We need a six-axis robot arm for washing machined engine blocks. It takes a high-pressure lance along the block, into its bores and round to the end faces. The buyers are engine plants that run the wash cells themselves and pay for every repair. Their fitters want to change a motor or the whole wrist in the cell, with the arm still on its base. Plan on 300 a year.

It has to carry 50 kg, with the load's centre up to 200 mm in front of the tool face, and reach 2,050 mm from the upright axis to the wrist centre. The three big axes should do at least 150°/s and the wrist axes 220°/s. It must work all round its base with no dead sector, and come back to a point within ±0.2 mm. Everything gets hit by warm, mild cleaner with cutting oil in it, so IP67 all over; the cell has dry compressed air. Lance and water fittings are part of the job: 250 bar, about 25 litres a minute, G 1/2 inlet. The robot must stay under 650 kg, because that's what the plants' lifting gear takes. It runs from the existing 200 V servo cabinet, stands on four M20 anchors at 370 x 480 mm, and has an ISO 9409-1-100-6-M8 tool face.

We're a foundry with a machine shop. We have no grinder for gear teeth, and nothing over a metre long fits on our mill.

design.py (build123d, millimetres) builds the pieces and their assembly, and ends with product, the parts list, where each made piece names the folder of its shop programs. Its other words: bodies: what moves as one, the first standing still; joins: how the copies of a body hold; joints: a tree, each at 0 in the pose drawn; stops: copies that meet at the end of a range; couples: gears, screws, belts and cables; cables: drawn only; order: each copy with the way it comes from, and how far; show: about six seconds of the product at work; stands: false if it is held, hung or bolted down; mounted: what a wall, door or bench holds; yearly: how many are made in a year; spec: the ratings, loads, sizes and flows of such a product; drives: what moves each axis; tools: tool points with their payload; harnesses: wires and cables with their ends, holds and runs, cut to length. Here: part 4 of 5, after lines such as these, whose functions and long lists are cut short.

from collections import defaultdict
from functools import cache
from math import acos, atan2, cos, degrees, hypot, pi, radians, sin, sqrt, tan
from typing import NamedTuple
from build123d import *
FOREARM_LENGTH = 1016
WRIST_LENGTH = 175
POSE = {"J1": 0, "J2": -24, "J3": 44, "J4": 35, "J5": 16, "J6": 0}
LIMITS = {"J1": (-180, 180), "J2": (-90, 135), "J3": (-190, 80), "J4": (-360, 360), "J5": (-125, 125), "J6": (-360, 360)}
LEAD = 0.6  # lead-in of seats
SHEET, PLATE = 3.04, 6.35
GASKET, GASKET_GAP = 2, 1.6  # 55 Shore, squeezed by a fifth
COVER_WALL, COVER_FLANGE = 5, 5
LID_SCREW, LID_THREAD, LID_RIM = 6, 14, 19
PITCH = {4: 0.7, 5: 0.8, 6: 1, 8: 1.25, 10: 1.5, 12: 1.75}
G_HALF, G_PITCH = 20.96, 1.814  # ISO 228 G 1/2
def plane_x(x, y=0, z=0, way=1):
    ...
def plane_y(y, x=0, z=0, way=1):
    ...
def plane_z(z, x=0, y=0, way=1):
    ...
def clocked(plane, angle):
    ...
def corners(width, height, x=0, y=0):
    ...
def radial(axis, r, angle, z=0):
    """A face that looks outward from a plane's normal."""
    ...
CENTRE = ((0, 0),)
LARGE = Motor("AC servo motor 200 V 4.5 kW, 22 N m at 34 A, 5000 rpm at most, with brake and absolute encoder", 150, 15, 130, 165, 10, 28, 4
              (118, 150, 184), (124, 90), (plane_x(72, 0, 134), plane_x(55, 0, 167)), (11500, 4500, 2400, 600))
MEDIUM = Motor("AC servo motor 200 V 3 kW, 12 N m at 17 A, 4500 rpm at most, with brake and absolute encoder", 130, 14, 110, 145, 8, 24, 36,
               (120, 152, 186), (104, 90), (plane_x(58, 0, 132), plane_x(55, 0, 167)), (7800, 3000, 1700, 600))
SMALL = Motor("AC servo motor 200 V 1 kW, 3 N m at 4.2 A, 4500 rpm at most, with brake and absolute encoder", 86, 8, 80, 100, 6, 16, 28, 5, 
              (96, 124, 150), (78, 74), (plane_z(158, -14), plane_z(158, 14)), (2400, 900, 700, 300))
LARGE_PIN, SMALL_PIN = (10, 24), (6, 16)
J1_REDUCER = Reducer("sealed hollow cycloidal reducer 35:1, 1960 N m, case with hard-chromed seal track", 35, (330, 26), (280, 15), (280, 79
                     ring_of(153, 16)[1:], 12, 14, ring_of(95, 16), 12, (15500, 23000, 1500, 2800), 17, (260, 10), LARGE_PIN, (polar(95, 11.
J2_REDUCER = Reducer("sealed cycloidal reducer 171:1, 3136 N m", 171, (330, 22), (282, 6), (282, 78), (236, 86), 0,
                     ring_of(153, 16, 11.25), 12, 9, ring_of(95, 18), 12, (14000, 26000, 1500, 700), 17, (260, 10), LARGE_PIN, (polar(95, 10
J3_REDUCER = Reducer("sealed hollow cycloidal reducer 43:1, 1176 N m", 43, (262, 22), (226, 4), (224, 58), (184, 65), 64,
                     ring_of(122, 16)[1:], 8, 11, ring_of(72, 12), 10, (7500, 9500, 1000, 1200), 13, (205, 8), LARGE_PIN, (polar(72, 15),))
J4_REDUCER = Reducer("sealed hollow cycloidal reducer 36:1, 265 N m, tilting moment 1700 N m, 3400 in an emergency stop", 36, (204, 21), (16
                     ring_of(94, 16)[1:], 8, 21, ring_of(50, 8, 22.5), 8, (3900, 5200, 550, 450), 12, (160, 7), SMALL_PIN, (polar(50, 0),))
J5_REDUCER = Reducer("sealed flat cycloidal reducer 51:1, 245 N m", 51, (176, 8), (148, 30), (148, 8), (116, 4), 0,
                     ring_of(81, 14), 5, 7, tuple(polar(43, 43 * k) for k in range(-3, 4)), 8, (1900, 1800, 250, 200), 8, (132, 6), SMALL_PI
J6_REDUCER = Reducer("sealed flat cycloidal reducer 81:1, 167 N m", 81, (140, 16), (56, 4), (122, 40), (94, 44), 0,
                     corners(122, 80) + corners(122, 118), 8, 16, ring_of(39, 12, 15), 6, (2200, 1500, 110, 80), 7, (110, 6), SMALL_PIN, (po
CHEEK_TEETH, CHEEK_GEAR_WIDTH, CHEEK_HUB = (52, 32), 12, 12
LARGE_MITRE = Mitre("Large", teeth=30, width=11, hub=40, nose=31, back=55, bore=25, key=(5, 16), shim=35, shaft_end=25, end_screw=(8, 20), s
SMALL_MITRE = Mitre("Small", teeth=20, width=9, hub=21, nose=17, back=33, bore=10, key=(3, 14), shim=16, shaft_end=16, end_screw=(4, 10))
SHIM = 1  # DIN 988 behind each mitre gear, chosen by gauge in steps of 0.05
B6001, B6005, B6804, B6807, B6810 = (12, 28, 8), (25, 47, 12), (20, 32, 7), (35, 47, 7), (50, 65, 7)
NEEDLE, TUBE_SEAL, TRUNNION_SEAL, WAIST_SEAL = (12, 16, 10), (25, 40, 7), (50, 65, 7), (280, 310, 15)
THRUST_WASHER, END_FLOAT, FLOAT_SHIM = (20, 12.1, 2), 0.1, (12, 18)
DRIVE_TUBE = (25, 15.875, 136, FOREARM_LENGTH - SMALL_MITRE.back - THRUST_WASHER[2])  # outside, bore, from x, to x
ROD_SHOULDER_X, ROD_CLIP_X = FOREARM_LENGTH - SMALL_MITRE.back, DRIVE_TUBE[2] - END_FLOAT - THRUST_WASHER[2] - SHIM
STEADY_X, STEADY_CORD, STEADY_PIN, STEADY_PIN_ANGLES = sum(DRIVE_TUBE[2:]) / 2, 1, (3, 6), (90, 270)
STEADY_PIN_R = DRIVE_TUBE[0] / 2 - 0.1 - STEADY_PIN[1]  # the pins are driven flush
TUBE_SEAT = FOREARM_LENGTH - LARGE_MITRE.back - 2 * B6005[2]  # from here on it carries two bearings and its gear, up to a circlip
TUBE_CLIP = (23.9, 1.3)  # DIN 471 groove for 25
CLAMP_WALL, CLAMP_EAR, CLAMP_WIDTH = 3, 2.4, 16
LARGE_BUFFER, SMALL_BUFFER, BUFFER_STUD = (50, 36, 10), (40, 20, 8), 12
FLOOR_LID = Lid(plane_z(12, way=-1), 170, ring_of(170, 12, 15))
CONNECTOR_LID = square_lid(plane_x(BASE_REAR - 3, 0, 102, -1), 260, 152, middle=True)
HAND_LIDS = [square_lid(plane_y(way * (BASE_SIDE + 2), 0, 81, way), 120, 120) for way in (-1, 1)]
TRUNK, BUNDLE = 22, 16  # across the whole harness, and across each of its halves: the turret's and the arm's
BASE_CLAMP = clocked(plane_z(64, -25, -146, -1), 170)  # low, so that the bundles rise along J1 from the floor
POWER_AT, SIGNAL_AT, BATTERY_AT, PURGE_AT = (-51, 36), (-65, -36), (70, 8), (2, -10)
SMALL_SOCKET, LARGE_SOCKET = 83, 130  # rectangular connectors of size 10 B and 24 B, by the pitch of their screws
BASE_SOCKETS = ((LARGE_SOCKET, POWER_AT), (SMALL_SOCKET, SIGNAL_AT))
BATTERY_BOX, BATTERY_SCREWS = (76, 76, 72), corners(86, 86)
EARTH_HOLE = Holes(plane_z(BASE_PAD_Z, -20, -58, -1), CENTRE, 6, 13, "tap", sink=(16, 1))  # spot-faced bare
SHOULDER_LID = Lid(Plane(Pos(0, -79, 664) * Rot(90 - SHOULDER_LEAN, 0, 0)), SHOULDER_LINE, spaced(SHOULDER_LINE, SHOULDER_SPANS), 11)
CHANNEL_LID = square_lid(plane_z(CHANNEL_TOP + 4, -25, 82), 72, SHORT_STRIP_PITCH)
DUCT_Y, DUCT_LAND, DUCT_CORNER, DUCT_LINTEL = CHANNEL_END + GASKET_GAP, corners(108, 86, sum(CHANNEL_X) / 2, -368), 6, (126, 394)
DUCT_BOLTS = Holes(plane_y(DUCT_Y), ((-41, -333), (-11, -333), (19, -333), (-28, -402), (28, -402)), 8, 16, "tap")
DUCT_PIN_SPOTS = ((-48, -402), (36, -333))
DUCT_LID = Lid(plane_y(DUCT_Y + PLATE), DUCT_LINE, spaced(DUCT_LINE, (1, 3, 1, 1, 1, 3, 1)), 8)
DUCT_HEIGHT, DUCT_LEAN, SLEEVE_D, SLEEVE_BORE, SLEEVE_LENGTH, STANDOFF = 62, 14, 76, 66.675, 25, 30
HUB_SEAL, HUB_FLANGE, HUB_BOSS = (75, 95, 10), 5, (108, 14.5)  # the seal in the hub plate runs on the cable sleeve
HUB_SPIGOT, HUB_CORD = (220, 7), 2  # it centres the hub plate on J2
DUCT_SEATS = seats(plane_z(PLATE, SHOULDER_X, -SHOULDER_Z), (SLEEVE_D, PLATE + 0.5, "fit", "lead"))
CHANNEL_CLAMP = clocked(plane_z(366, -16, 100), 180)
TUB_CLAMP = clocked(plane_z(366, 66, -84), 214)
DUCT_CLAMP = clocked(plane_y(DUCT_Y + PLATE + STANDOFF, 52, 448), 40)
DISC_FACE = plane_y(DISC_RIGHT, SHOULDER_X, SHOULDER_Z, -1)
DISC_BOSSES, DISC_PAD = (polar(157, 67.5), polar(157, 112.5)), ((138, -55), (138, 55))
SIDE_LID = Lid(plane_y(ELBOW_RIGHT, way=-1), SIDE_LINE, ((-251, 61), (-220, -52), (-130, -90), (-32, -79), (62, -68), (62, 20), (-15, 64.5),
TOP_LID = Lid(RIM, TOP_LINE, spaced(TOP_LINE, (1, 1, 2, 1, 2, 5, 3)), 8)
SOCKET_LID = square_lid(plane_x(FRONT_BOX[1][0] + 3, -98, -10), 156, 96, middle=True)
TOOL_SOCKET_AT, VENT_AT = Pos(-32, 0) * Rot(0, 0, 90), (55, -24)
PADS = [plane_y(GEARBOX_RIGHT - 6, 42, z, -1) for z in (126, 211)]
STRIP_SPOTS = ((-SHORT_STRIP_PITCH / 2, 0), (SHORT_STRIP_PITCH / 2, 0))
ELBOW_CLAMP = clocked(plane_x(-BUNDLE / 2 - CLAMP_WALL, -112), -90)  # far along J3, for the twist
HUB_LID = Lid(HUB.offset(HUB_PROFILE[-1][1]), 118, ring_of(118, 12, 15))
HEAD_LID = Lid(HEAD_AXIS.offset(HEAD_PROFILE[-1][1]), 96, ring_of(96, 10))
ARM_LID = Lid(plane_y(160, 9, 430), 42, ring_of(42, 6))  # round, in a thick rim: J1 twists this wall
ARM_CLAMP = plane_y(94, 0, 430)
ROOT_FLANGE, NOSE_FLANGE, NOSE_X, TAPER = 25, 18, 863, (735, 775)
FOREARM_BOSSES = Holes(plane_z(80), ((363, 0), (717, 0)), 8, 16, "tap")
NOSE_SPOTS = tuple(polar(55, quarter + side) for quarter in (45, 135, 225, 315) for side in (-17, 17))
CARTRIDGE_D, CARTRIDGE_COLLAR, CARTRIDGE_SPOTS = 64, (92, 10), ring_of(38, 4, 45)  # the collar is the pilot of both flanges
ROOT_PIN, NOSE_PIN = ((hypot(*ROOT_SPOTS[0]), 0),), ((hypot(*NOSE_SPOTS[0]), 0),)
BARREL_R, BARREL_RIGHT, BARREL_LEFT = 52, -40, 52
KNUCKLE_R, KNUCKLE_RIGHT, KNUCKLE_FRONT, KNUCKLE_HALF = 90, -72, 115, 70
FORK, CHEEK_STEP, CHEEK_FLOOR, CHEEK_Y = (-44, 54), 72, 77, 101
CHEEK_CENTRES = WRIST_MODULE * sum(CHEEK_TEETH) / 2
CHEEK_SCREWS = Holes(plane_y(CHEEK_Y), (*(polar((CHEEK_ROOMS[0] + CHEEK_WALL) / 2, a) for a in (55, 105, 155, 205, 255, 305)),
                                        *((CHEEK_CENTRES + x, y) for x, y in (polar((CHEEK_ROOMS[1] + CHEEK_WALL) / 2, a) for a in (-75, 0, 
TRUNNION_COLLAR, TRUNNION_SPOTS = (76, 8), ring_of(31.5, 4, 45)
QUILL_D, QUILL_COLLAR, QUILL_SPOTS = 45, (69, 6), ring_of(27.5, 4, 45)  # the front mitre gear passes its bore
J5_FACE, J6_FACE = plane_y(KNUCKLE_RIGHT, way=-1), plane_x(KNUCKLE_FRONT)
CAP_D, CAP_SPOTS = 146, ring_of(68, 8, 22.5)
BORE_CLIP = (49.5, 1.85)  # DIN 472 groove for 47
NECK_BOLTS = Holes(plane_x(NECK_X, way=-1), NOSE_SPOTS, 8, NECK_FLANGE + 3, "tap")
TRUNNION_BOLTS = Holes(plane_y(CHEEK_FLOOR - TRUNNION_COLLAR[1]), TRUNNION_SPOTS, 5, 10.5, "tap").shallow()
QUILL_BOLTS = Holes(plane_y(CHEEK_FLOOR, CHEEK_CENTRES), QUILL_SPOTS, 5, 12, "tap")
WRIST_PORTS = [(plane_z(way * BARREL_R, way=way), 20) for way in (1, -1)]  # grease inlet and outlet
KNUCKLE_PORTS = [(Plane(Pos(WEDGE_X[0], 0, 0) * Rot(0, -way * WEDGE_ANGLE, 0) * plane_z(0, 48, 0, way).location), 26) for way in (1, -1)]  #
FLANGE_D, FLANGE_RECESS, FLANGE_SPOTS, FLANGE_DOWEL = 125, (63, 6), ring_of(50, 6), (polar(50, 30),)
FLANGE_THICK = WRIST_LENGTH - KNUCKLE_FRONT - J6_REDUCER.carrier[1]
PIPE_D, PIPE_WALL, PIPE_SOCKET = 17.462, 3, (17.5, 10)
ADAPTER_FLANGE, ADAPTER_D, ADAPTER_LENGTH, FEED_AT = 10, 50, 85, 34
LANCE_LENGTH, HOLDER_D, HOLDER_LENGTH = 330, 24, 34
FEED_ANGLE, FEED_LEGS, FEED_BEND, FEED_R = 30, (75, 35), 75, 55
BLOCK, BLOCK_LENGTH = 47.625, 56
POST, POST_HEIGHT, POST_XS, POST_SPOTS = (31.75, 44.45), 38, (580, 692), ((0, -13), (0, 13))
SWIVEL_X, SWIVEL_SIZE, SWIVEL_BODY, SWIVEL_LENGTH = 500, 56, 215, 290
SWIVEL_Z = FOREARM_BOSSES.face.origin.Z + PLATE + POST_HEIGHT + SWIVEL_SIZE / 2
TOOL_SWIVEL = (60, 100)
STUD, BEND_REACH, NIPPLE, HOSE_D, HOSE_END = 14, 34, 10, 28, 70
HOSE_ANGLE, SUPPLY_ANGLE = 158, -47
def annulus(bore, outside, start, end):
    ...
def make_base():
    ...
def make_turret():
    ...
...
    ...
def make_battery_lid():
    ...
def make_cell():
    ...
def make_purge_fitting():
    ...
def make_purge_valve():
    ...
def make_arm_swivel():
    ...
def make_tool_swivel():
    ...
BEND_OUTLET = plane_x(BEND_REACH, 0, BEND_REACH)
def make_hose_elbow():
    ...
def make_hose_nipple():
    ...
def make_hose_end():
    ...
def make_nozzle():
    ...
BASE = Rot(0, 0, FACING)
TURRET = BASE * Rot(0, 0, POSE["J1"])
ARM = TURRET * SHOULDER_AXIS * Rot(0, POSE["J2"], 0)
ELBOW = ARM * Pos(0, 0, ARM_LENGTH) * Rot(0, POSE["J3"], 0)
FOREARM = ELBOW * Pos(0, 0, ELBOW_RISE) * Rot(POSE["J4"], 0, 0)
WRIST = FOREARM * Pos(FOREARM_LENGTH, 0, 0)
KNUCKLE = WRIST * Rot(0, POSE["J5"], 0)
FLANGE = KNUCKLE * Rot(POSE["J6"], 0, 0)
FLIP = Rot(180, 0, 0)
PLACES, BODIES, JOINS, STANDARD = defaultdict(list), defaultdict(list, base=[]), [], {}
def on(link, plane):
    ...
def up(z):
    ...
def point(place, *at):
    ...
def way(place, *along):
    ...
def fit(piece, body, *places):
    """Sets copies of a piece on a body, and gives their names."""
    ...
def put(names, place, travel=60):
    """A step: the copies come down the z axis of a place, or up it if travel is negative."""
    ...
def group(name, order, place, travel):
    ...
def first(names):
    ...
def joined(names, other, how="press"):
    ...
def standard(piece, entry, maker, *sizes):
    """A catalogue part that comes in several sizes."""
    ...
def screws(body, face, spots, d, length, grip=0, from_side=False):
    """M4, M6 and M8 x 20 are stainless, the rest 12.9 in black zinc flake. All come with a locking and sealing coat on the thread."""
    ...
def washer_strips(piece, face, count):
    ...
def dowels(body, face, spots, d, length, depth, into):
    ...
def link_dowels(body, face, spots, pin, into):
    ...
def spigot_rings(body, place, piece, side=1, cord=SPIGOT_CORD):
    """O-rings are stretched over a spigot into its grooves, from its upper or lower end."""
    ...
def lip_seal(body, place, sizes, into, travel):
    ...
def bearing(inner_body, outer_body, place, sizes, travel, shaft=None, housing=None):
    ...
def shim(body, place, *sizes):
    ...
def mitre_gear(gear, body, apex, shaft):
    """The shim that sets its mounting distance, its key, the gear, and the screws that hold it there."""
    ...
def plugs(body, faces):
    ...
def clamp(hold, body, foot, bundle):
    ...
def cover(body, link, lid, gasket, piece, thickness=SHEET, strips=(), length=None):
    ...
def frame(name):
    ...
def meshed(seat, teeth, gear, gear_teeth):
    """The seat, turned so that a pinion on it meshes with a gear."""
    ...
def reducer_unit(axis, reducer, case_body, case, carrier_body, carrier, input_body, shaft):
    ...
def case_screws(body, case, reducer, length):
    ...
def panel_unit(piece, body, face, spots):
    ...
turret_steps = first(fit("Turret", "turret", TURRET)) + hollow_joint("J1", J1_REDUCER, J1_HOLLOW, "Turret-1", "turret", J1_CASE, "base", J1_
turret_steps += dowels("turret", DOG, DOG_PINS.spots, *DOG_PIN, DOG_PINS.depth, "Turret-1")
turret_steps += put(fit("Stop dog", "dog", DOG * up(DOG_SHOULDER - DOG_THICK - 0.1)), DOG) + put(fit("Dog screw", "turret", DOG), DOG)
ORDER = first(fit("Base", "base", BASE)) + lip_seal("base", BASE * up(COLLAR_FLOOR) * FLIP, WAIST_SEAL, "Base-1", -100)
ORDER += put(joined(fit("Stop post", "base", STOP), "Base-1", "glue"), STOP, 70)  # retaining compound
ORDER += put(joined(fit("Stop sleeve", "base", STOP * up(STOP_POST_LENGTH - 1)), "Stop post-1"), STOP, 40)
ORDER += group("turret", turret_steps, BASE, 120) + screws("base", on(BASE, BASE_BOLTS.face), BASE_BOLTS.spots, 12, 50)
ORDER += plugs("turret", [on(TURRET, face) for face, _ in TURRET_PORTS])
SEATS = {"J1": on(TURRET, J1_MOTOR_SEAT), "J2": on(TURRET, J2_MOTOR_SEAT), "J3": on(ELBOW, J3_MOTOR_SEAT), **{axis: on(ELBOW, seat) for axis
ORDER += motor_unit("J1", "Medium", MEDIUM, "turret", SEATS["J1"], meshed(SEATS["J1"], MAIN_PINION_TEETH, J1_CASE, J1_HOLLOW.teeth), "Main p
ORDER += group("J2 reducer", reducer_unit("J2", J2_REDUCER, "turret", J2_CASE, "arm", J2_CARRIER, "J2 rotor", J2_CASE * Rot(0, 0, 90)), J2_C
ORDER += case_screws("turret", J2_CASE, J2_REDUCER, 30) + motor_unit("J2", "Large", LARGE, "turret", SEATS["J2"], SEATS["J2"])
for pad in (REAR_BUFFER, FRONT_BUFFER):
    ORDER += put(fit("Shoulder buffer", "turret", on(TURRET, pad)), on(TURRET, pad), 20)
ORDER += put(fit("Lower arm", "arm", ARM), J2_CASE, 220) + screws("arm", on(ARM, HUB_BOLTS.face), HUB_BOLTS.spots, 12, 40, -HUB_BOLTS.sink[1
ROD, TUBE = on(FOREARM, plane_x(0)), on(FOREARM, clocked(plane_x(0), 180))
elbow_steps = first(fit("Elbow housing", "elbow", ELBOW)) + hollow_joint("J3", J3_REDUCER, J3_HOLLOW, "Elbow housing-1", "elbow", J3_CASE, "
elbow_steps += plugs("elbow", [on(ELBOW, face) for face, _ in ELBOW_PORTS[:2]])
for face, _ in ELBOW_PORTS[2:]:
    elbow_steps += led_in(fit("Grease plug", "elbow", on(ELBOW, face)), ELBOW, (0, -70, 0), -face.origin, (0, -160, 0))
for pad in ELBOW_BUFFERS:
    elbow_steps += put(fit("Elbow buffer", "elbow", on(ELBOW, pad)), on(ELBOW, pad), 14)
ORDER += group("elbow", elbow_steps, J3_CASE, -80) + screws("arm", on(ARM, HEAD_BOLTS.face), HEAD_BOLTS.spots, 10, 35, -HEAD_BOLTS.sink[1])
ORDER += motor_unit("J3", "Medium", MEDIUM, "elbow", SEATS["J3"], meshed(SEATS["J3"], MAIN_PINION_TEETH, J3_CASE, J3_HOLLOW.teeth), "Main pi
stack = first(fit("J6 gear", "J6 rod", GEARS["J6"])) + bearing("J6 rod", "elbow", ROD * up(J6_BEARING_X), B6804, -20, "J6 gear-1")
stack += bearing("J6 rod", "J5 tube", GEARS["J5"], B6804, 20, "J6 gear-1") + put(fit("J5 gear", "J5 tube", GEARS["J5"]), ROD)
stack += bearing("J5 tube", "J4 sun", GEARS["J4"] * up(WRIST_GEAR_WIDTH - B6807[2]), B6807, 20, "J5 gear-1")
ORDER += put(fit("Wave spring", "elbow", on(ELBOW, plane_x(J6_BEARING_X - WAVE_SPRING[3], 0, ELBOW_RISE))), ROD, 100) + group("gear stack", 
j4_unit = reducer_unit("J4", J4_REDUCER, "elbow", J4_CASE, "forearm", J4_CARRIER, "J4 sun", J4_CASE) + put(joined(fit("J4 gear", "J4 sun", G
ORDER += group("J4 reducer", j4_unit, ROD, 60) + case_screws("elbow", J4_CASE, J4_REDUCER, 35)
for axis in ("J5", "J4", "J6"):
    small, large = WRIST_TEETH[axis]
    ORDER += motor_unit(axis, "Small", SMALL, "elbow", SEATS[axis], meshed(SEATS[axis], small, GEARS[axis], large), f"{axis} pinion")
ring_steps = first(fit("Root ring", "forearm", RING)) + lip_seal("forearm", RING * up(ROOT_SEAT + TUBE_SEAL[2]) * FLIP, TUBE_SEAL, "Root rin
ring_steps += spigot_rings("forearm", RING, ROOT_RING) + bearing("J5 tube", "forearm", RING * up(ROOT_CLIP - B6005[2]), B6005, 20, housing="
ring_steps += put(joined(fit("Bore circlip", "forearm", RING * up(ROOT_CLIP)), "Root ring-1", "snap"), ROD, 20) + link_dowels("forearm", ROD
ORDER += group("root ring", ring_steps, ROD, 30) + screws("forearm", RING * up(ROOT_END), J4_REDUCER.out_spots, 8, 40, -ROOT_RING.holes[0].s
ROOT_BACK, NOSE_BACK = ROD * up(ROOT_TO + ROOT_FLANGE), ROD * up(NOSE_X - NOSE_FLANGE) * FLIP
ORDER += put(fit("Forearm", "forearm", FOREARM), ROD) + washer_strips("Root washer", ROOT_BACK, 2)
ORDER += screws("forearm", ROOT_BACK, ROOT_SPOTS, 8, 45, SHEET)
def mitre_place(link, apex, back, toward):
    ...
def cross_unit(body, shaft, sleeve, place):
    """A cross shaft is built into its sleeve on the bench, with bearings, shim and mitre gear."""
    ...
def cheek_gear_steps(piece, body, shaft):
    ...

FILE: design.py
J5_CASE, J5_CARRIER, J6_CASE, J6_CARRIER = on(KNUCKLE, J5_FACE), on(WRIST, J5_FACE), on(KNUCKLE, J6_FACE), on(FLANGE, clocked(J6_FACE, FEED_ANGLE))
J5_WHEEL = mitre_place(WRIST, (0, 0, 0), (0, -1, 0), (-1, 0, 0)) * Rot(0, 0, 180 / LARGE_MITRE.teeth)
CROSS = mitre_place(WRIST, (0, 0, 0), (0, 1, 0), (-1, 0, 0)) * Rot(0, 0, 180 / SMALL_MITRE.teeth)
CHEEK, FRONT_AXIS = on(KNUCKLE, plane_y(0)), on(KNUCKLE, plane_y(0, CHEEK_CENTRES))
FRONT = meshed(FRONT_AXIS, CHEEK_TEETH[1], CROSS, CHEEK_TEETH[0])
J6_WHEEL = on(KNUCKLE, plane_x(CHEEK_CENTRES)) * Rot(0, 0, 180 / SMALL_MITRE.teeth) * (FRONT.inverse() * FRONT_AXIS)
wrist_steps = first(fit("Wrist housing", "forearm", WRIST)) + bearing("knuckle", "forearm", CHEEK * up(BARREL_LEFT - 15), B6810, 30, housing="Wrist housing-1")
wrist_steps += lip_seal("forearm", CHEEK * up(BARREL_LEFT - LEAD) * FLIP, TRUNNION_SEAL, "Wrist housing-1", -20)
wrist_steps += plugs("forearm", [on(WRIST, face) for face, _ in WRIST_PORTS])
knuckle_steps = first(fit("Knuckle", "knuckle", KNUCKLE)) + plugs("knuckle", [on(KNUCKLE, face) for face, _ in KNUCKLE_PORTS])
wrist_steps += group("knuckle", knuckle_steps, J6_CASE, 160) + group("quill", cross_unit("J6 front shaft", FRONT, "Quill", FRONT_AXIS), FRONT, 100)
wrist_steps += screws("knuckle", on(KNUCKLE, QUILL_BOLTS.face), QUILL_SPOTS, 5, 12, QUILL_COLLAR[1] - QUILL.holes[0].sink[1])
trunnion_steps = cross_unit("J6 cross shaft", CROSS, "Trunnion", CHEEK) + spigot_rings("knuckle", CHEEK, TRUNNION, -1)
wrist_steps += group("trunnion", trunnion_steps, CHEEK, 100) + screws("knuckle", on(KNUCKLE, TRUNNION_BOLTS.face), TRUNNION_SPOTS, 5, 12, 3)
wrist_steps += cheek_gear_steps("Cheek wheel", "J6 cross shaft", CROSS) + cheek_gear_steps("Cheek pinion", "J6 front shaft", FRONT)
CHEEK_FACE = CHEEK * up(CHEEK_Y)
wrist_steps += put(fit("Cheek gasket", "knuckle", CHEEK_FACE * up((GASKET_GAP - GASKET) / 2)), CHEEK) + put(fit("Cheek plate", "knuckle", CHEEK_FACE * up(GASKET_GAP)), CHEEK)
wrist_steps += screws("knuckle", CHEEK_FACE, CHEEK_SCREWS.spots, 5, 16, GASKET_GAP + PLATE) + plugs("knuckle", [CHEEK_FACE * Pos(*spot, GASKET_GAP + PLATE) for spot in CHEEK_PLATE_HOLES[0].spots])
j5_unit = reducer_unit("J5", J5_REDUCER, "knuckle", J5_CASE, "forearm", J5_CARRIER, "J5 input", J5_WHEEL * up(-KNUCKLE_RIGHT))
j5_unit += mitre_gear(LARGE_MITRE, "J5 input", J5_WHEEL, "J5 reducer input-1")
wrist_steps += group("J5 reducer", j5_unit, J5_CASE, 70) + screws("forearm", on(J5_CARRIER, J5_CARRIER_BOLTS.face), J5_REDUCER.out_spots, 8, 40, -J5_CARRIER_BOLTS.sink[1])
CAP = on(J5_CASE, CAP_THREADS.face)
wrist_steps += case_screws("knuckle", J5_CASE, J5_REDUCER, 16) + put(fit("Wrist cap", "knuckle", CAP), CAP) + screws("knuckle", CAP, CAP_SPOTS, 4, 10, 3) + plugs("knuckle", [CAP * up(10)])
j6_unit = reducer_unit("J6", J6_REDUCER, "knuckle", J6_CASE, "flange", J6_CARRIER, "J6 input", J6_WHEEL * up(KNUCKLE_FRONT - CHEEK_CENTRES))
j6_unit += mitre_gear(SMALL_MITRE, "J6 input", J6_WHEEL, "J6 reducer input-1")
TOOL = J6_CARRIER * up(WRIST_LENGTH - KNUCKLE_FRONT)
wrist_steps += group("J6 reducer", j6_unit, J6_CASE, 50) + case_screws("knuckle", J6_CASE, J6_REDUCER, 30)
wrist_steps += put(fit("Tool flange", "flange", TOOL * up(-FLANGE_THICK)), TOOL)
flange_screw = standard("Flange screw", {"bought": "ISO4762 M6x20", "finish": "blackened steel"}, make_screw, 6, 20)  # 12.9: twelve hold 840 N m by friction
wrist_steps += put(fit(flange_screw, "flange", *[TOOL * Pos(*spot, -TOOL_FLANGE.holes[0].sink[1]) for spot in J6_REDUCER.out_spots]), TOOL, 22)
SLEEVE = ROD * up(NOSE_X - CARTRIDGE_COLLAR[1] / 2)
shaft_steps = first(fit("Cartridge", "forearm", SLEEVE)) + lip_seal("forearm", SLEEVE, TUBE_SEAL, "Cartridge-1", -20) + spigot_rings("forearm", SLEEVE, CARTRIDGE)
shaft_steps += put(fit("Drive tube", "J5 tube", TUBE), ROD, -140) + put(joined(fit("Tube circlip", "J5 tube", TUBE * up(TUBE_SEAT) * FLIP), "Drive tube-1", "snap"), ROD)
for k in (2, 1):
    shaft_steps += bearing("J5 tube", "forearm", SLEEVE * up(CARTRIDGE_LENGTH - k * B6005[2]), B6005, 60, "Drive tube-1", "Cartridge-1")
BUSH = TUBE * up(STEADY_X)
bush_steps = first(fit("Steady bush", "J5 tube", BUSH)) + spigot_rings("J5 tube", BUSH, STEADY_BUSH, cord=STEADY_CORD)
joined([step["put"][0] for step in bush_steps[1:]], "Drive tube-1")
shaft_steps += group("bush", bush_steps, ROD, -450)  # on a mandrel with a stop, turned until its holes meet the tube's
for pin in (on(BUSH, radial(Plane.XY, STEADY_PIN_R, angle)) for angle in STEADY_PIN_ANGLES):
    shaft_steps += put(joined(fit("Spring pin", "J5 tube", pin), "Drive tube-1"), pin, 12)
for z, travel in ((DRIVE_TUBE[2], -20), (DRIVE_TUBE[3] - NEEDLE[2], 20)):
    shaft_steps += put(joined(fit("Needle bearing cup", "J5 tube", TUBE * up(z)), "Drive tube-1") + fit("Needle bearing needles", "J5 tube", TUBE * up(z)), ROD, travel)
shaft_steps += mitre_gear(LARGE_MITRE, "J5 tube", TUBE * up(FOREARM_LENGTH) * FLIP, "Drive tube-1")
rod_steps = first(fit("Drive rod", "J6 rod", ROD)) + put(fit("Thrust washer", "J6 rod", ROD * up(DRIVE_TUBE[3])), ROD, 30)
rod_steps += mitre_gear(SMALL_MITRE, "J6 rod", ROD * up(FOREARM_LENGTH) * FLIP, "Drive rod-1")
shaft_steps += group("rod", rod_steps, ROD, 920) + put(fit("Thrust washer", "J6 rod", ROD * up(ROD_CLIP_X + SHIM)), ROD, -45) + shim("J6 rod", ROD * up(ROD_CLIP_X), *FLOAT_SHIM)
shaft_steps += put(joined(fit("Shaft circlip", "J6 rod", ROD * up(ROD_CLIP_X) * FLIP), "Drive rod-1", "snap"), ROD, -45)
wrist_steps += group("shafts", shaft_steps, ROD, -160) + screws("forearm", SLEEVE * FLIP, CARTRIDGE_SPOTS, 4, 16, -CARTRIDGE.holes[0].sink[1])
wrist_steps += link_dowels("forearm", on(WRIST, NECK_BOLTS.face), NOSE_PIN, SMALL_PIN, "Wrist housing-1")
ORDER += group("wrist", wrist_steps, ROD, 800) + washer_strips("Wrist washer", NOSE_BACK, 4)
ORDER += screws("forearm", NOSE_BACK, NOSE_SPOTS, 8, 40, SHEET, from_side=True)

# ---- cable duct
DUCT, DUCT_FOOT = on(TURRET, plane_y(DUCT_Y)), on(TURRET, DUCT_CLAMP)
DUCT_EYE = on(DUCT, DUCT_SEATS[0].face)
sleeve_steps = first(joined(fit("Cable sleeve", "turret", DUCT_EYE), "Duct plate-1")) + spigot_rings("turret", DUCT_EYE, CABLE_SLEEVE, -1)
duct_steps = first(fit("Duct plate", "turret", DUCT)) + group("sleeve", sleeve_steps, DUCT, 60) + put(fit("Standoff", "turret", DUCT * Pos(*STANDOFF_SPOT, PLATE)), DUCT)
HUB_FACE = on(ARM, HUB_LID.face)
hub_steps = first(fit("Hub plate", "arm", HUB_FACE)) + spigot_rings("arm", HUB_FACE, HUB_PLATE, -1, HUB_CORD)
hub_steps += lip_seal("arm", HUB_FACE * up(HUB_BOSS[1]) * FLIP, HUB_SEAL, "Hub plate-1", -30)
ORDER += group("hub plate", hub_steps, HUB_FACE, 100) + screws("arm", HUB_FACE, HUB_LID.screws, LID_SCREW, 16, HUB_FLANGE)
ORDER += link_dowels("turret", DUCT, DUCT_PIN_SPOTS, SMALL_PIN, "Turret-1") + put(fit("Duct foot gasket", "turret", DUCT * up(-(GASKET_GAP + GASKET) / 2)), DUCT)
ORDER += group("duct", duct_steps, DUCT, 60) + screws("turret", DUCT, DUCT_BOLTS.spots, 8, 20, PLATE)

# ---- the harness is laid through the open castings, untwisted with each axis at mid-travel; its clamps are then wrapped round it and screwed down
HARNESS_AFTER = ORDER[-1]["put"][-1]
CLAMPS = {"base": ("base", on(BASE, BASE_CLAMP), TRUNK),
          "tub": ("turret", on(TURRET, TUB_CLAMP), BUNDLE), "channel": ("turret", on(TURRET, CHANNEL_CLAMP), BUNDLE),
          "duct": ("turret", DUCT_FOOT, BUNDLE), "arm": ("arm", on(ARM, ARM_CLAMP), BUNDLE), "elbow": ("elbow", on(ELBOW, ELBOW_CLAMP), BUNDLE)}
CLAMP_STEPS = {hold: clamp(hold, *where) for hold, where in CLAMPS.items()}
EARTH = on(BASE, EARTH_HOLE.face) * up(-EARTH_HOLE.sink[1])
earth_screw = standard("Earth screw", {"bought": "ISO4762 M6x10", "material": "stainless steel 316"}, make_screw, 6, 10)
ORDER += [step for order in CLAMP_STEPS.values() for step in order] + put(fit(earth_screw, "base", EARTH * up(0.8)), EARTH, 12)  # over the lug of the earth wire
PANEL, ELBOW_PANEL = (on(link, lid.face) * up(GASKET_GAP + PLATE) for link, lid in ((BASE, CONNECTOR_LID), (ELBOW, SOCKET_LID)))
BATTERY = PANEL * Pos(*BATTERY_AT)
ORDER += cover("base", BASE, CONNECTOR_LID, "Connector gasket", "Connector plate", PLATE) + cover("elbow", ELBOW, SOCKET_LID, "Socket gasket", "Socket plate", PLATE)
for piece, (size, at) in zip(("Power socket", "Signal socket"), BASE_SOCKETS):
    ORDER += panel_unit(piece, "base", PANEL * Pos(*at), socket_screws(size))
ORDER += panel_unit("Tool socket", "elbow", ELBOW_PANEL * TOOL_SOCKET_AT, socket_screws(SMALL_SOCKET)) + panel_unit("Battery box", "base", BATTERY, BATTERY_SCREWS)
ORDER += put(fit("Cell", "base", *[BATTERY * Pos(*spot, -53.5) for spot in corners(35, 35)]), PANEL, 80) + put(fit("Battery lid", "base", BATTERY * up(8)), PANEL)
ORDER += screws("base", BATTERY, CENTRE, 4, 10, 12) + put(fit("Purge fitting", "base", PANEL * Pos(*PURGE_AT)), PANEL)
ORDER += put(fit("Purge valve", "elbow", ELBOW_PANEL * Pos(*VENT_AT)), ELBOW_PANEL, 12)

# ---- covers
ORDER += cover("base", BASE, FLOOR_LID, "Floor gasket", "Floor plate")
for lid in HAND_LIDS:
    ORDER += cover("base", BASE, lid, "Hand gasket", "Hand plate", PLATE)
ORDER += cover("turret", TURRET, CHANNEL_LID, "Channel gasket", "Channel plate", strips=[("Short strip", Pos(x, 0) * Rot(0, 0, 90)) for x, _ in CHANNEL_LID.screws[:2]])
ORDER += cover("turret", TURRET, DUCT_LID, "Duct gasket", "Duct cover", COVER_FLANGE, length=12)
ORDER += cover("turret", TURRET, SHOULDER_LID, "Shoulder gasket", "Shoulder cover", COVER_FLANGE, frame("Shoulder"))
ORDER += cover("arm", ARM, ARM_LID, "Arm gasket", "Arm plate") + cover("arm", ARM, HEAD_LID, "Head gasket", "Head plate")
ORDER += cover("elbow", ELBOW, SIDE_LID, "Side gasket", "Side plate", SHEET, frame("Side"))
ORDER += cover("elbow", ELBOW, TOP_LID, "Elbow gasket", "Elbow cover", COVER_FLANGE, frame("Elbow"))
for face in (on(ELBOW, pad) for pad in PADS):  # strips close the unused equipment holes
    ORDER += put(fit("Short strip", "elbow", face), face, 20) + screws("elbow", face, STRIP_SPOTS, 6, 10, SHEET)
DISC_TOP = on(TURRET, DISC_FACE.offset(5))
ORDER += put(fit("Disc strip", "turret", DISC_TOP), DISC_TOP, 20) + screws("turret", DISC_TOP, DISC_BOSSES, 6, 16, SHEET)

# ---- washing gear
BRACKET, SWIVEL = on(FOREARM, FOREARM_BOSSES.face), on(FOREARM, plane_x(SWIVEL_X, 0, SWIVEL_Z))
BLOCK_PORT = plane_x(BLOCK / 2, 0, BLOCK_PORT_Z)
INLET = SWIVEL * up(-BLOCK_LENGTH) * Rot(0, 0, SUPPLY_ANGLE)
SUPPLY, LOOP_ELBOW = on(INLET, BLOCK_PORT), SWIVEL * up(SWIVEL_LENGTH) * Rot(0, 0, HOSE_ANGLE)
FEED = on(TOOL, FEED_PORT) * up(-PIPE_SOCKET[1])
FEED_BLOCK = FEED * FEED_END * up(BLOCK_LENGTH - PIPE_SOCKET[1]) * Rot(0, 180, 0)
HOSE_ENDS = [SUPPLY * up(NIPPLE), on(LOOP_ELBOW, BEND_OUTLET), on(FEED_BLOCK, BLOCK_PORT) * up(TOOL_SWIVEL[1])]
ORDER += put(fit("Hose bracket", "forearm", BRACKET), BRACKET) + screws("forearm", BRACKET, FOREARM_BOSSES.spots, 8, 20, PLATE)
ORDER += put(fit("Swivel post", "forearm", *[BRACKET * Pos(x, 0, PLATE) for x in POST_XS]), BRACKET) + put(fit("Arm swivel", "forearm", SWIVEL), BRACKET)

ORDER += screws("forearm", BRACKET, HOSE_BRACKET_HOLES[0].spots, 6, 100, PLATE + POST_HEIGHT + SWIVEL_SIZE) + put(fit("Inlet block", "forearm", INLET), INLET, -20)
for piece, place, end in zip(("Hose nipple", "Hose elbow"), (SUPPLY, LOOP_ELBOW), HOSE_ENDS):
    ORDER += put(fit(piece, "forearm", place), place, 20) + put(fit("Hose end", "forearm", end), end, 20)
LANCE = TOOL * up(ADAPTER_LENGTH - PIPE_SOCKET[1])
HOLDER = LANCE * up(LANCE_LENGTH - PIPE_SOCKET[1])
lance_steps = first(fit("Lance adapter", "flange", TOOL)) + put(joined(fit("Lance", "flange", LANCE), "Lance adapter-1", "weld"), TOOL)  # TIG socket welds
lance_steps += put(joined(fit("Nozzle holder", "flange", HOLDER), "Lance-1", "weld"), TOOL) + put(joined(fit("Feed pipe", "flange", FEED), "Lance adapter-1", "weld"), FEED)
lance_steps += put(joined(fit("Feed block", "flange", FEED_BLOCK), "Feed pipe-1", "weld"), FEED_BLOCK, -30) + put(fit("Nozzle", "flange", HOLDER * up(HOLDER_LENGTH)), TOOL)
ORDER += dowels("flange", TOOL, FLANGE_DOWEL, 8, 20, 10, "Tool flange-1") + group("lance", lance_steps, TOOL, 40) + screws("flange", TOOL, FLANGE_SPOTS, 8, 20, ADAPTER_FLANGE)
ORDER += put(fit("Tool swivel", "flange", on(FEED_BLOCK, BLOCK_PORT)), HOSE_ENDS[2], 30) + put(fit("Hose end", "flange", HOSE_ENDS[2]), HOSE_ENDS[2], 30)


def copies(piece, shape=None):
    if shape is None:
        _, maker, sizes = STANDARD[piece]
        shape = maker(*sizes)
    return [place * shape for place in PLACES[piece]]


if __name__ == "__main__":
    assembly = Compound(children=[
        *copies("Turret", make_turret()),  # Turret
        *copies("J1 reducer case", make_case(J1_REDUCER)),  # J1 reducer case
        *copies("J1 reducer carrier", make_carrier(J1_REDUCER)),  # J1 reducer carrier
        *copies("J1 reducer input", make_input(J1_REDUCER)),  # J1 reducer input
        *copies("J1 main bearing", make_main_bearing(J1_REDUCER)),  # J1 main bearing
        *copies("J1 gear", make_j1_gear()),  # J1 gear
        *copies("J1 cable tube", make_j1_cable_tube()),  # J1 cable tube
        *copies("Stop dog", make_stop_dog()),  # Stop dog
        *copies("Dog screw", make_dog_screw()),  # Dog screw
        *copies("Base", make_base()),  # Base
        *copies("Grease plug", make_plug()),  # Grease plug
        *copies("Medium motor stator", make_stator(MEDIUM)),  # Medium motor stator
        *copies("Medium motor brake", make_brake(MEDIUM)),  # Medium motor brake
        *copies("Medium motor encoder", make_encoder(MEDIUM)),  # Medium motor encoder
        *copies("Medium motor rotor", make_rotor(MEDIUM)),  # Medium motor rotor
        *copies("Main pinion", make_main_pinion()),  # Main pinion
        *copies("Medium end washer", make_end_washer(MEDIUM.end_screw)),  # Medium end washer
        *copies("J2 reducer case", make_case(J2_REDUCER)),  # J2 reducer case
        *copies("J2 reducer carrier", make_carrier(J2_REDUCER)),  # J2 reducer carrier
        *copies("J2 reducer input", make_input(J2_REDUCER)),  # J2 reducer input
        *copies("J2 main bearing", make_main_bearing(J2_REDUCER)),  # J2 main bearing
        *copies("Large motor stator", make_stator(LARGE)),  # Large motor stator
        *copies("Large motor brake", make_brake(LARGE)),  # Large motor brake
        *copies("Large motor encoder", make_encoder(LARGE)),  # Large motor encoder
        *copies("Large motor rotor", make_rotor(LARGE)),  # Large motor rotor
        *copies("Shoulder buffer", make_buffer(*LARGE_BUFFER)),  # Shoulder buffer
        *copies("Lower arm", make_lower_arm()),  # Lower arm
        *copies("Elbow housing", make_elbow_housing()),  # Elbow housing
        *copies("J3 reducer case", make_case(J3_REDUCER)),  # J3 reducer case
        *copies("J3 reducer carrier", make_carrier(J3_REDUCER)),  # J3 reducer carrier
        *copies("J3 reducer input", make_input(J3_REDUCER)),  # J3 reducer input
        *copies("J3 main bearing", make_main_bearing(J3_REDUCER)),  # J3 main bearing
        *copies("J3 gear", make_j3_gear()),  # J3 gear
        *copies("J3 cable tube", make_j3_cable_tube()),  # J3 cable tube
        *copies("Elbow buffer", make_buffer(*SMALL_BUFFER)),  # Elbow buffer
        *copies("J6 gear", make_j6_gear()),  # J6 gear
        *copies("J5 gear", make_j5_gear()),  # J5 gear
        *copies("J4 reducer case", make_case(J4_REDUCER)),  # J4 reducer case
        *copies("J4 reducer carrier", make_carrier(J4_REDUCER)),  # J4 reducer carrier
        *copies("J4 reducer input", make_input(J4_REDUCER)),  # J4 reducer input
        *copies("J4 main bearing", make_main_bearing(J4_REDUCER)),  # J4 main bearing
        *copies("J4 gear", make_j4_gear()),  # J4 gear
        *copies("Small motor stator", make_stator(SMALL)),  # Small motor stator
        *copies("Small motor brake", make_brake(SMALL)),  # Small motor brake
        *copies("Small motor encoder", make_encoder(SMALL)),  # Small motor encoder
        *copies("Small motor rotor", make_rotor(SMALL)),  # Small motor rotor
        *copies("J5 pinion", make_j5_pinion()),  # J5 pinion
        *copies("Small end washer", make_end_washer(SMALL.end_screw)),  # Small end washer
        *copies("Mitre end washer", make_end_washer(SMALL_MITRE.end_screw[0])),  # Mitre end washer
        *copies("J4 pinion", make_j4_pinion()),  # J4 pinion
        *copies("J6 pinion", make_j6_pinion()),  # J6 pinion
        *copies("Root ring", make_root_ring()),  # Root ring
        *copies("Forearm", make_forearm()),  # Forearm
        *copies("Root washer", make_root_washer()),  # Root washer
        *copies("Wrist housing", make_wrist_housing()),  # Wrist housing
        *copies("Cross shaft", make_cross_shaft()),  # Cross shaft
        *copies("Knuckle", make_knuckle()),  # Knuckle
        *copies("Small mitre gear", make_mitre_gear(SMALL_MITRE)),  # Small mitre gear
        *copies("Bore circlip", make_circlip(42, BORE_CLIP[0], 1.75)),  # Bore circlip
        *copies("Trunnion", make_trunnion()),  # Trunnion
        *copies("Cheek wheel", make_cheek_wheel()),  # Cheek wheel
        *copies("Shaft circlip", make_circlip(SHAFT_CLIP[0], 16, 1)),  # Shaft circlip
        *copies("Cheek pinion", make_cheek_pinion()),  # Cheek pinion
        *copies("Cheek gasket", make_cheek_gasket()),  # Cheek gasket
        *copies("Cheek plate", make_cheek_plate()),  # Cheek plate
        *copies("J5 reducer case", make_case(J5_REDUCER)),  # J5 reducer case
        *copies("J5 reducer carrier", make_carrier(J5_REDUCER)),  # J5 reducer carrier
        *copies("J5 reducer input", make_input(J5_REDUCER)),  # J5 reducer input
        *copies("J5 main bearing", make_main_bearing(J5_REDUCER)),  # J5 main bearing
        *copies("Large mitre gear", make_mitre_gear(LARGE_MITRE)),  # Large mitre gear
        *copies("Wrist cap", make_wrist_cap()),  # Wrist cap
        *copies("J6 reducer case", make_case(J6_REDUCER)),  # J6 reducer case
        *copies("J6 reducer carrier", make_carrier(J6_REDUCER)),  # J6 reducer carrier
        *copies("J6 reducer input", make_input(J6_REDUCER)),  # J6 reducer input
        *copies("J6 main bearing", make_main_bearing(J6_REDUCER)),  # J6 main bearing
        *copies("Tool flange", make_tool_flange()),  # Tool flange
        *copies("Cartridge", make_cartridge()),  # Cartridge
        *copies("Drive tube", make_drive_tube()),  # Drive tube
        *copies("Steady bush", make_steady_bush()),  # Steady bush
        *copies("Spring pin", make_spring_pin(*STEADY_PIN)),  # Spring pin
        *copies("Tube circlip", make_circlip(TUBE_CLIP[0], 30, 1.2)),  # Tube circlip
        *copies("Needle bearing cup", make_needle_bearing_cup()),  # Needle bearing cup
        *copies("Needle bearing needles", make_needle_bearing_needles()),  # Needle bearing needles
        *copies("Drive rod", make_drive_rod()),  # Drive rod
        *copies("Thrust washer", annulus(THRUST_WASHER[1], THRUST_WASHER[0], 0, THRUST_WASHER[2])),  # Thrust washer
        *copies("Wrist washer", make_wrist_washer()),  # Wrist washer
        *copies("Duct plate", make_duct_plate()),  # Duct plate
        *copies("Cable sleeve", make_cable_sleeve()),  # Cable sleeve
        *copies("Duct foot gasket", make_duct_foot_gasket()),  # Duct foot gasket
        *copies("Quill", make_quill()),  # Quill
        *copies("Stop post", make_stop_post()),  # Stop post
        *copies("Stop sleeve", make_stop_sleeve()),  # Stop sleeve
        *copies("Wave spring", make_wave_spring()),  # Wave spring
        *copies("Standoff", make_standoff()),  # Standoff
        *copies("Hub plate", make_hub_plate()),  # Hub plate
        *copies("Connector gasket", make_connector_gasket()),  # Connector gasket
        *copies("Connector plate", make_connector_plate()),  # Connector plate
        *copies("Socket gasket", make_socket_gasket()),  # Socket gasket
        *copies("Socket plate", make_socket_plate()),  # Socket plate
        *copies("Power socket", make_panel_socket(LARGE_SOCKET)),  # Power socket
        *copies("Signal socket", make_panel_socket(SMALL_SOCKET)),  # Signal socket
        *copies("Tool socket", make_panel_socket(SMALL_SOCKET, hood=True)),  # Tool socket
        *copies("Battery box", make_battery_box()),  # Battery box
        *copies("Cell", make_cell()),  # Cell
        *copies("Battery lid", make_battery_lid()),  # Battery lid
        *copies("Purge fitting", make_purge_fitting()),  # Purge fitting
        *copies("Purge valve", make_purge_valve()),  # Purge valve
        *copies("Floor gasket", make_floor_gasket()),  # Floor gasket
        *copies("Floor plate", make_floor_plate()),  # Floor plate
        *copies("Hand gasket", make_hand_gasket()),  # Hand gasket
        *copies("Hand plate", make_hand_plate()),  # Hand plate
        *copies("Channel gasket", make_channel_gasket()),  # Channel gasket
        *copies("Channel plate", make_channel_plate()),  # Channel plate
        *copies("Short strip", make_short_strip()),  # Short strip
        *copies("Duct gasket", make_duct_gasket()),  # Duct gasket
        *copies("Duct cover", make_duct_cover()),  # Duct cover
        *copies("Shoulder gasket", make_shoulder_gasket()),  # Shoulder gasket
        *copies("Shoulder cover", make_shoulder_cover()),  # Shoulder cover
        *copies("Shoulder strip rear", make_shoulder_strip_rear()),  # Shoulder strip rear
        *copies("Shoulder strip front", make_shoulder_strip_front()),  # Shoulder strip front
        *copies("Arm gasket", make_arm_gasket()),  # Arm gasket
        *copies("Arm plate", make_arm_plate()),  # Arm plate
        *copies("Head gasket", make_head_gasket()),  # Head gasket
        *copies("Head plate", make_head_plate()),  # Head plate
        *copies("Side gasket", make_side_gasket()),  # Side gasket
        *copies("Side plate", make_side_plate()),  # Side plate
        *copies("Side strip rear", make_side_strip_rear()),  # Side strip rear
        *copies("Side strip front", make_side_strip_front()),  # Side strip front
        *copies("Elbow gasket", make_elbow_gasket()),  # Elbow gasket
        *copies("Elbow cover", make_elbow_cover()),  # Elbow cover
        *copies("Elbow strip rear", make_elbow_strip_rear()),  # Elbow strip rear
        *copies("Elbow strip front", make_elbow_strip_front()),  # Elbow strip front
        *copies("Disc strip", make_disc_strip()),  # Disc strip
        *copies("Hose bracket", make_hose_bracket()),  # Hose bracket
        *copies("Swivel post", make_swivel_post()),  # Swivel post
        *copies("Arm swivel", make_arm_swivel()),  # Arm swivel
        *copies("Inlet block", make_inlet_block()),  # Inlet block
        *copies("Hose nipple", make_hose_nipple()),  # Hose nipple
        *copies("Hose end", make_hose_end()),  # Hose end
        *copies("Hose elbow", make_hose_elbow()),  # Hose elbow
        *copies("Lance adapter", make_lance_adapter()),  # Lance adapter
        *copies("Lance", make_lance()),  # Lance
        *copies("Nozzle holder", make_nozzle_holder()),  # Nozzle holder
        *copies("Feed pipe", make_feed_pipe()),  # Feed pipe
        *copies("Feed block", make_feed_block()),  # Feed block
        *copies("Nozzle", make_nozzle()),  # Nozzle
        *copies("Tool swivel", make_tool_swivel()),  # Tool swivel
        *copies("Bearing 100x125x13 inner"),  # Bearing 100x125x13 inner
        *copies("Bearing 100x125x13 outer"),  # Bearing 100x125x13 outer
        *copies("Bearing 12x28x8 inner"),  # Bearing 12x28x8 inner
        *copies("Bearing 12x28x8 outer"),  # Bearing 12x28x8 outer
        *copies("Bearing 20x32x7 inner"),  # Bearing 20x32x7 inner
        *copies("Bearing 20x32x7 outer"),  # Bearing 20x32x7 outer
        *copies("Bearing 25x47x12 inner"),  # Bearing 25x47x12 inner
        *copies("Bearing 25x47x12 outer"),  # Bearing 25x47x12 outer
        *copies("Bearing 35x47x7 inner"),  # Bearing 35x47x7 inner
        *copies("Bearing 35x47x7 outer"),  # Bearing 35x47x7 outer
        *copies("Bearing 50x65x7 inner"),  # Bearing 50x65x7 inner
        *copies("Bearing 50x65x7 outer"),  # Bearing 50x65x7 outer
        *copies("Bearing 80x100x10 inner"),  # Bearing 80x100x10 inner
        *copies("Bearing 80x100x10 outer"),  # Bearing 80x100x10 outer
        *copies("Cable clamp 16"),  # Cable clamp 16
        *copies("Cable clamp 22"),  # Cable clamp 22
        *copies("Dowel 10x24"),  # Dowel 10x24
        *copies("Dowel 25x45"),  # Dowel 25x45
        *copies("Dowel 6x16"),  # Dowel 6x16
        *copies("Dowel 8x20"),  # Dowel 8x20
        *copies("Earth screw"),  # Earth screw
        *copies("Flange screw"),  # Flange screw
        *copies("Gear screw"),  # Gear screw
        *copies("Key 3x14"),  # Key 3x14
        *copies("Key 4x12"),  # Key 4x12
        *copies("Key 5x16"),  # Key 5x16
        *copies("Lip seal 116x132x6"),  # Lip seal 116x132x6
        *copies("Lip seal 140x160x7"),  # Lip seal 140x160x7
        *copies("Lip seal 184x205x8"),  # Lip seal 184x205x8
        *copies("Lip seal 236x260x10"),  # Lip seal 236x260x10
        *copies("Lip seal 25x40x7"),  # Lip seal 25x40x7
        *copies("Lip seal 280x310x15"),  # Lip seal 280x310x15
        *copies("Lip seal 50x65x7"),  # Lip seal 50x65x7
        *copies("Lip seal 60x80x8"),  # Lip seal 60x80x8
        *copies("Lip seal 70x90x10"),  # Lip seal 70x90x10
        *copies("Lip seal 75x95x10"),  # Lip seal 75x95x10
        *copies("Lip seal 94x110x6"),  # Lip seal 94x110x6
        *copies("O ring 112x1.5"),  # O ring 112x1.5
        *copies("O ring 115x1.5"),  # O ring 115x1.5
        *copies("O ring 122x1.5"),  # O ring 122x1.5
        *copies("O ring 132x1.5"),  # O ring 132x1.5
        *copies("O ring 133x2"),  # O ring 133x2
        *copies("O ring 14x1"),  # O ring 14x1
        *copies("O ring 150x2"),  # O ring 150x2
        *copies("O ring 162x2"),  # O ring 162x2
        *copies("O ring 177x2"),  # O ring 177x2
        *copies("O ring 216x2"),  # O ring 216x2
        *copies("O ring 228x2"),  # O ring 228x2
        *copies("O ring 229x2"),  # O ring 229x2
        *copies("O ring 282x2"),  # O ring 282x2
        *copies("O ring 284x2"),  # O ring 284x2
        *copies("O ring 47x1.5"),  # O ring 47x1.5
        *copies("O ring 58x2"),  # O ring 58x2
        *copies("O ring 61x1.5"),  # O ring 61x1.5
        *copies("O ring 71x1.5"),  # O ring 71x1.5
        *copies("O ring 73x1.5"),  # O ring 73x1.5
        *copies("O ring 82x1.5"),  # O ring 82x1.5
        *copies("O ring 87x2"),  # O ring 87x2
        *copies("O ring 89x1.5"),  # O ring 89x1.5
        *copies("O ring 98x1.5"),  # O ring 98x1.5
        *copies("Screw M10x30"),  # Screw M10x30
        *copies("Screw M10x35"),  # Screw M10x35
        *copies("Screw M12x30"),  # Screw M12x30
        *copies("Screw M12x35"),  # Screw M12x35
        *copies("Screw M12x40"),  # Screw M12x40
        *copies("Screw M12x50"),  # Screw M12x50
        *copies("Screw M4x10"),  # Screw M4x10
        *copies("Screw M4x16"),  # Screw M4x16
        *copies("Screw M5x12"),  # Screw M5x12
        *copies("Screw M5x16"),  # Screw M5x16
        *copies("Screw M6x10"),  # Screw M6x10
        *copies("Screw M6x100"),  # Screw M6x100
        *copies("Screw M6x12"),  # Screw M6x12
        *copies("Screw M6x16"),  # Screw M6x16
        *copies("Screw M6x20"),  # Screw M6x20
        *copies("Screw M8x20"),  # Screw M8x20
        *copies("Screw M8x25"),  # Screw M8x25
        *copies("Screw M8x30"),  # Screw M8x30
        *copies("Screw M8x35"),  # Screw M8x35
        *copies("Screw M8x40"),  # Screw M8x40
        *copies("Screw M8x45"),  # Screw M8x45
        *copies("Set screw M5x8"),  # Set screw M5x8
        *copies("Shim 10x16"),  # Shim 10x16
        *copies("Shim 12x18"),  # Shim 12x18
        *copies("Shim 25x35"),  # Shim 25x35
    ])

# ================================================================ the product
YELLOW, GREY, BLACK, BARE = "#e3cf12 paint", "#3c3f40 paint", "black paint", "stainless steel"
MADE = [  # material, finish, pieces
    ("ductile iron", GREY, ["Base"]),
    ("ductile iron", YELLOW, ["Turret", "Lower arm"]),
    ("aluminium A356", YELLOW, ["Elbow housing", "Forearm", "Wrist housing", "Knuckle", "Shoulder cover", "Elbow cover", "Duct cover"]),
    ("steel C45", YELLOW, ["Root ring"]),
    ("aluminium 6061-T6", YELLOW, ["Hub plate"]),
    ("aluminium 6061-T6", BLACK, ["Wrist cap"]),
    ("aluminium 5052-H32", YELLOW, ["Side plate", "Channel plate", "Head plate", "Arm plate", "Cheek plate"]),
    ("mild steel S235", YELLOW, ["Duct plate", "Socket plate"]),
    ("structural steel S355", YELLOW, ["Stop dog"]),
    ("mild steel S235", GREY, ["Connector plate", "Hand plate", "Floor plate"]),
    ("stainless steel 304", BARE, [*(piece for piece in PLACES if " strip" in piece), "Root washer", "Wrist washer", "Hose bracket", "Swivel post",
                                   "J1 cable tube", "J3 cable tube", "Cable sleeve"]),
    ("stainless steel 316", BARE, ["Inlet block", "Feed block", "Lance adapter", "Lance", "Feed pipe", "Nozzle holder"]),
    ("rubber FKM", "black rubber", [piece for piece in PLACES if piece.endswith("gasket")]),
    ("case-hardening steel 16MnCr5", "ground steel", ["Main pinion", "J1 gear", "J3 gear", "J4 gear", "J5 gear", "J6 gear", "J4 pinion", "J5 pinion", "J6 pinion",
                                                      "Cheek wheel", "Cheek pinion"]),
    ("alloy steel 42CrMo4", "ground steel", ["Drive tube", "Drive rod", "Cross shaft", "Quill", "Cartridge"]),
    ("stainless steel 420", "ground steel", ["Trunnion"]),
    ("alloy steel 42CrMo4", GREY, ["Stop post"]),
    ("steel C45", "#2e2d33 steel", ["Tool flange"]),
    ("sintered bronze", "bronze", ["Steady bush"]),
]
MOTORS = {"J1": MEDIUM, "J2": LARGE, "J3": MEDIUM, "J4": SMALL, "J5": SMALL, "J6": SMALL}
MOTOR_COPIES = {"J1": "Medium motor {}-1", "J2": "Large motor {}-1", "J3": "Medium motor {}-2", "J4": "Small motor {}-2", "J5": "Small motor {}-1", "J6": "Small motor {}-3"}
REDUCERS = {"J1": J1_REDUCER, "J2": J2_REDUCER, "J3": J3_REDUCER, "J4": J4_REDUCER, "J5": J5_REDUCER, "J6": J6_REDUCER}


def thread(plane, d, length, male=False, pitch=None):
    return {"male": male, "d": d, "pitch": pitch or PITCH[d], "from": point(plane.location), "to": point(plane.location, 0, 0, -length)}


def tapped(*patterns):
    return [thread(Plane(holes.face.location * Pos(*spot)), holes.d, holes.depth) for holes in patterns for spot in holes.spots]


def pipe_thread(plane, male=True):
    return thread(plane, G_HALF, STUD, male, G_PITCH)


def bought(name, material, finish, grams, threads=()):
    return {"bought": name, "material": material, "finish": finish, "grams": grams, **({"threads": list(threads)} if threads else {})}


PIECES = {piece: {"folder": piece.lower().replace(" ", "_"), "material": material, "finish": finish} for material, finish, names in MADE for piece in names}
PIECES |= {piece: entry for piece, (entry, _, _) in STANDARD.items()}
for size, motor in (("Large", LARGE), ("Medium", MEDIUM), ("Small", SMALL)):
    PIECES[f"{size} motor stator"] = bought(motor.name, "steel", BLACK, motor.grams[0])
    PIECES[f"{size} motor rotor"] = bought(motor.name, "steel", "ground steel", motor.grams[1], [thread(plane_z(-motor.shaft_length, way=-1), motor.end_screw, 20)])
    PIECES[f"{size} motor brake"] = bought(motor.name, "steel", "dark grey paint", motor.grams[2])
    PIECES[f"{size} motor encoder"] = bought(motor.name, "PBT-GF30", "#c0281e plastic", motor.grams[3])
for axis, reducer in REDUCERS.items():
    PIECES[f"{axis} reducer case"] = bought(reducer.name, "steel", BLACK, reducer.grams[0], tapped(CAP_THREADS) if axis == "J5" else ())
    PIECES[f"{axis} reducer carrier"] = bought(reducer.name, "steel", "blackened steel", reducer.grams[1], () if axis == "J5" else tapped(*carrier_threads(reducer)))
    PIECES[f"{axis} main bearing"] = bought(reducer.name, "bearing steel 100Cr6", "ground steel", reducer.grams[2])
    PIECES[f"{axis} reducer input"] = bought(reducer.name, "steel", "ground steel", reducer.grams[3], tapped(*input_threads(reducer)))
PIECES |= {
    "Medium end washer": bought("shaft end washer 8.4 x 30 x 4", "steel", "blackened steel", 20),
    "Small end washer": bought("shaft end washer 6.4 x 22 x 3", "steel", "blackened steel", 8),
    "Mitre end washer": bought("shaft end washer 4.4 x 16 x 2", "steel", "blackened steel", 3),
    # Ground Zerol teeth take the 10 m/s of J6, and push their gears only back onto the shims.
    "Large mitre gear": bought("carburised and ground Zerol mitre gear of a matched pair, module 2, 30 teeth, bore 25 H7 with keyway and two M5 holes",
                               "steel", "ground steel", 280, tapped(*LARGE_MITRE.set_threads)),
    "Small mitre gear": bought("carburised and ground Zerol mitre gear of a matched pair, module 2, 20 teeth, bore 10 H7 with keyway", "steel", "ground steel", 75),
    "Spring pin": bought("slotted spring pin ISO 8752 {} x {}".format(*STEADY_PIN), "spring steel", "blackened steel", 0.2),
    "Tube circlip": bought("shaft circlip DIN 471 25 x 1.2", "spring steel", "blackened steel", 1.9) | {"flexible": True},
    "Needle bearing cup": bought("drawn cup needle bearing HK1210, 12 x 16 x 10", "case-hardened sheet steel", "bright steel", 2.53),
    "Needle bearing needles": bought("drawn cup needle bearing HK1210, 12 x 16 x 10", "bearing steel 100Cr6 needles in a steel cage", "bright steel", 2.07),
    "Wave spring": bought("bearing preload wave spring for a 32 bore, free height 3.8, 90 N at 2", "spring steel", "bright steel", 0.8) | {"flexible": True},
    "Thrust washer": bought("bronze thrust washer 12 x 20 x 2", "sintered bronze", "bronze", 4),
    "Shaft circlip": bought("shaft circlip DIN 471 12 x 1", "spring steel", "blackened steel", 0.5) | {"flexible": True},
    "Bore circlip": bought("bore circlip DIN 472 47 x 1.75", "spring steel", "blackened steel", 7.5) | {"flexible": True},
    "Grease plug": bought("taper screw plug DIN906 M10x1, hexagon socket 5", "stainless steel 316", BARE, 4, [thread(Plane.XY, 10, 8, True, 1)]),
    **{piece: bought("solid polyurethane stop buffer {} x {}, 92 Shore A, with M{} stud".format(*buffer), "polyurethane rubber", "black rubber", grams,
                     [thread(Plane.XY, buffer[2], BUFFER_STUD, True)])
       for piece, buffer, grams in (("Shoulder buffer", LARGE_BUFFER, 125), ("Elbow buffer", SMALL_BUFFER, 55))},
    "Stop sleeve": bought("polyurethane buffer sleeve 30 x 42 x 30, 92 Shore A", "polyurethane rubber", "black rubber", 25),
    "Dog screw": bought("shoulder screw 12 x 20, M10, ISO 7379", "stainless steel 420", BARE, 44, [thread(Plane.XY, 10, 16, True)]),
    "Standoff": bought("hexagon standoff M6 x 30, male and female", "stainless steel 303", BARE, 19, [thread(Plane.XY, 6, 6, True), thread(plane_z(STANDOFF), 6, 12)]),
    "Power socket": bought("heavy-duty bulkhead connector, size 24 B, with gasket, modular: 12 contacts 40 A for J1 to J3, 24 contacts 10 A for wrist and brakes, earth terminal, IP67",
                           "aluminium A380", "grey paint", 340),

    "Signal socket": bought("heavy-duty bulkhead connector, size 10 B, with gasket, modular: 3 x 17 signal contacts, coded, IP67", "aluminium A380", "grey paint", 180),
    "Tool socket": bought("heavy-duty bulkhead connector, size 10 B, 10 contacts, with gasket and blanked hood, IP67", "aluminium A380", "grey paint", 330),
    "Battery box": bought("sealed panel battery box for 4 D cells, 6 V, with gasket and 0.5 A resettable fuse", "ABS", "black plastic", 150, [thread(plane_z(8), 4, 10)]),
    "Battery lid": bought("lid of the panel battery box, with its contacts and seal", "ABS", "black plastic", 25),
    "Cell": bought("alkaline cell LR20, 1.5 V", "steel", "#b87333 paint", 140),
    "Purge fitting": bought("push-in fitting M10x1 for 6 mm purge air tube", "stainless steel 316", BARE, 18, [thread(Plane.XY, 10, 6, True, 1)]),
    "Purge valve": bought("relief check valve M10x1 for the purge air, 0.1 bar, with splash cap and captive seal", "stainless steel 316", BARE, 95, [thread(Plane.XY, 10, 6, True, 1)]),
    "Arm swivel": bought("foot-mounted high-pressure swivel G 1/2 with captive seal, 350 bar", "stainless steel 316", "#77797a steel", 4800,
                         [pipe_thread(Plane.XY), pipe_thread(plane_z(SWIVEL_LENGTH), False)]),
    "Tool swivel": bought("in-line high-pressure swivel G 1/2 with captive seal, 350 bar", "stainless steel 316", "#8a8683 steel", 1600,
                          [pipe_thread(Plane.XY), pipe_thread(plane_z(TOOL_SWIVEL[1], way=-1))]),
    "Hose elbow": bought("adjustable elbow G 1/2 with captive seal, 350 bar", "stainless steel 316", BARE, 280, [pipe_thread(Plane.XY), pipe_thread(plane_x(*BEND_OUTLET.origin, -1))]),
    "Hose nipple": bought("double nipple G 1/2 with captive seal, 350 bar", "stainless steel 316", BARE, 95, [pipe_thread(Plane.XY), pipe_thread(plane_z(NIPPLE, way=-1))]),
    "Hose end": bought("swaged hose end DN12 with G 1/2 swivel nut", "stainless steel 316", BARE, 220, [pipe_thread(plane_z(0, way=-1), False)]),
    "Nozzle": bought("solid jet nozzle 1.7 mm with carbide insert and captive seal, M10x1", "stainless steel 316", BARE, 25, [thread(Plane.XY, 10, 8, True, 1)]),
}


def hinge(name, parent, child, place, **more):
    return {"name": name, "type": "hinge", "on": parent, "moves": child, "at": point(place), "axis": way(place), **more}


def axis_joint(name, parent, child, place):
    return hinge(name, parent, child, place, range=[limit - POSE[name] for limit in LIMITS[name]])


def spindle(body, parent, place):
    return hinge(body, parent, body, place)


def couple(follower, driver, ratio, *between):
    return {"follows": follower, "drive": driver, "ratio": ratio, "between": list(between)}


def reduction(axis, follower, sign):
    return couple(follower, axis, sign * REDUCERS[axis].ratio, f"{axis} reducer input-1", f"{axis} reducer carrier-1") | {"unit": True}


def drive(axis, rated, peak, speed, **more):
    return {"joint": axis, "by": [MOTOR_COPIES[axis].format(part) for part in ("stator", "rotor")], "rated": rated, "peak": peak, "speed": speed, "brake": True, **more}


# ---------------------------------------------------------------- wiring
POWER_WIRES = {LARGE: (10, "M40", 34), MEDIUM: (4, "M23", 17), SMALL: (0.75, "M17", 4.2)}  # mm2, plug, rated amps
TAILS = {"J1": ("tub", 128, 172), "J2": ("tub", 175, 225), "J3": ("elbow", 85, 135),  # from which hold, to the power and to the signal plug
         "J4": ("wrist motors", 195, 210), "J5": ("wrist motors", 140, 165), "J6": ("wrist motors", 290, 315)}
DATA_CABLE = {"kind": "2xAWG26 PTFE screened robot cable", "d": 2.8}  # one twisted pair; the drain wire of its screen has a contact of its own at both ends
ANGLED_PLUGS = {"J1": way(TURRET, 0, 0, -1), "J3": way(ELBOW, 0, 0, 1)}
BACKUP = {"+6V": ("plus splice", "orange"), "0VB": ("minus splice", "grey")}  # two sealed crimp splices share the battery's leads among the encoders
TOOL_WIRES = (("+24V", "red", 0.5), ("0V", "blue", 0.5), ("RI1", "green", 0.02), ("RI2", "yellow", 0.02), ("RO1", "grey", 0.2), ("HBK", "pink", 0.02))


def motor_end(axis, signal):
    motor = MOTORS[axis]
    mouth, part = on(SEATS[axis], motor.sockets[signal]), "encoder" if signal or motor is SMALL else "brake"
    plug = {"on": MOTOR_COPIES[axis].format(part), "by": "M12 8" if signal else POWER_WIRES[motor][1] + " 6", "at": point(mouth), "out": way(mouth), "keyed": f"marked {axis}"}
    return plug | ({"exit": ANGLED_PLUGS[axis]} if axis in ANGLED_PLUGS else {})


def insert_end(copy, face, pins, amps, mm2):
    return {"on": copy, "drawn": copy, "by": f"heavy-duty {pins}", "at": point(face, 0, 0, -18), "out": way(face * FLIP), "amps": amps, "mm2": mm2,
            "fitted_in_place": True, "keyed": "coding pins"}


def held(hold):
    _, foot, bundle = CLAMPS[hold]
    (copy,) = CLAMP_STEPS[hold][0]["put"]
    return {"by": copy, "after": copy, "at": point(foot, 0, 0, bundle / 2 + CLAMP_WALL), "along": way(foot, 0, 1, 0)}
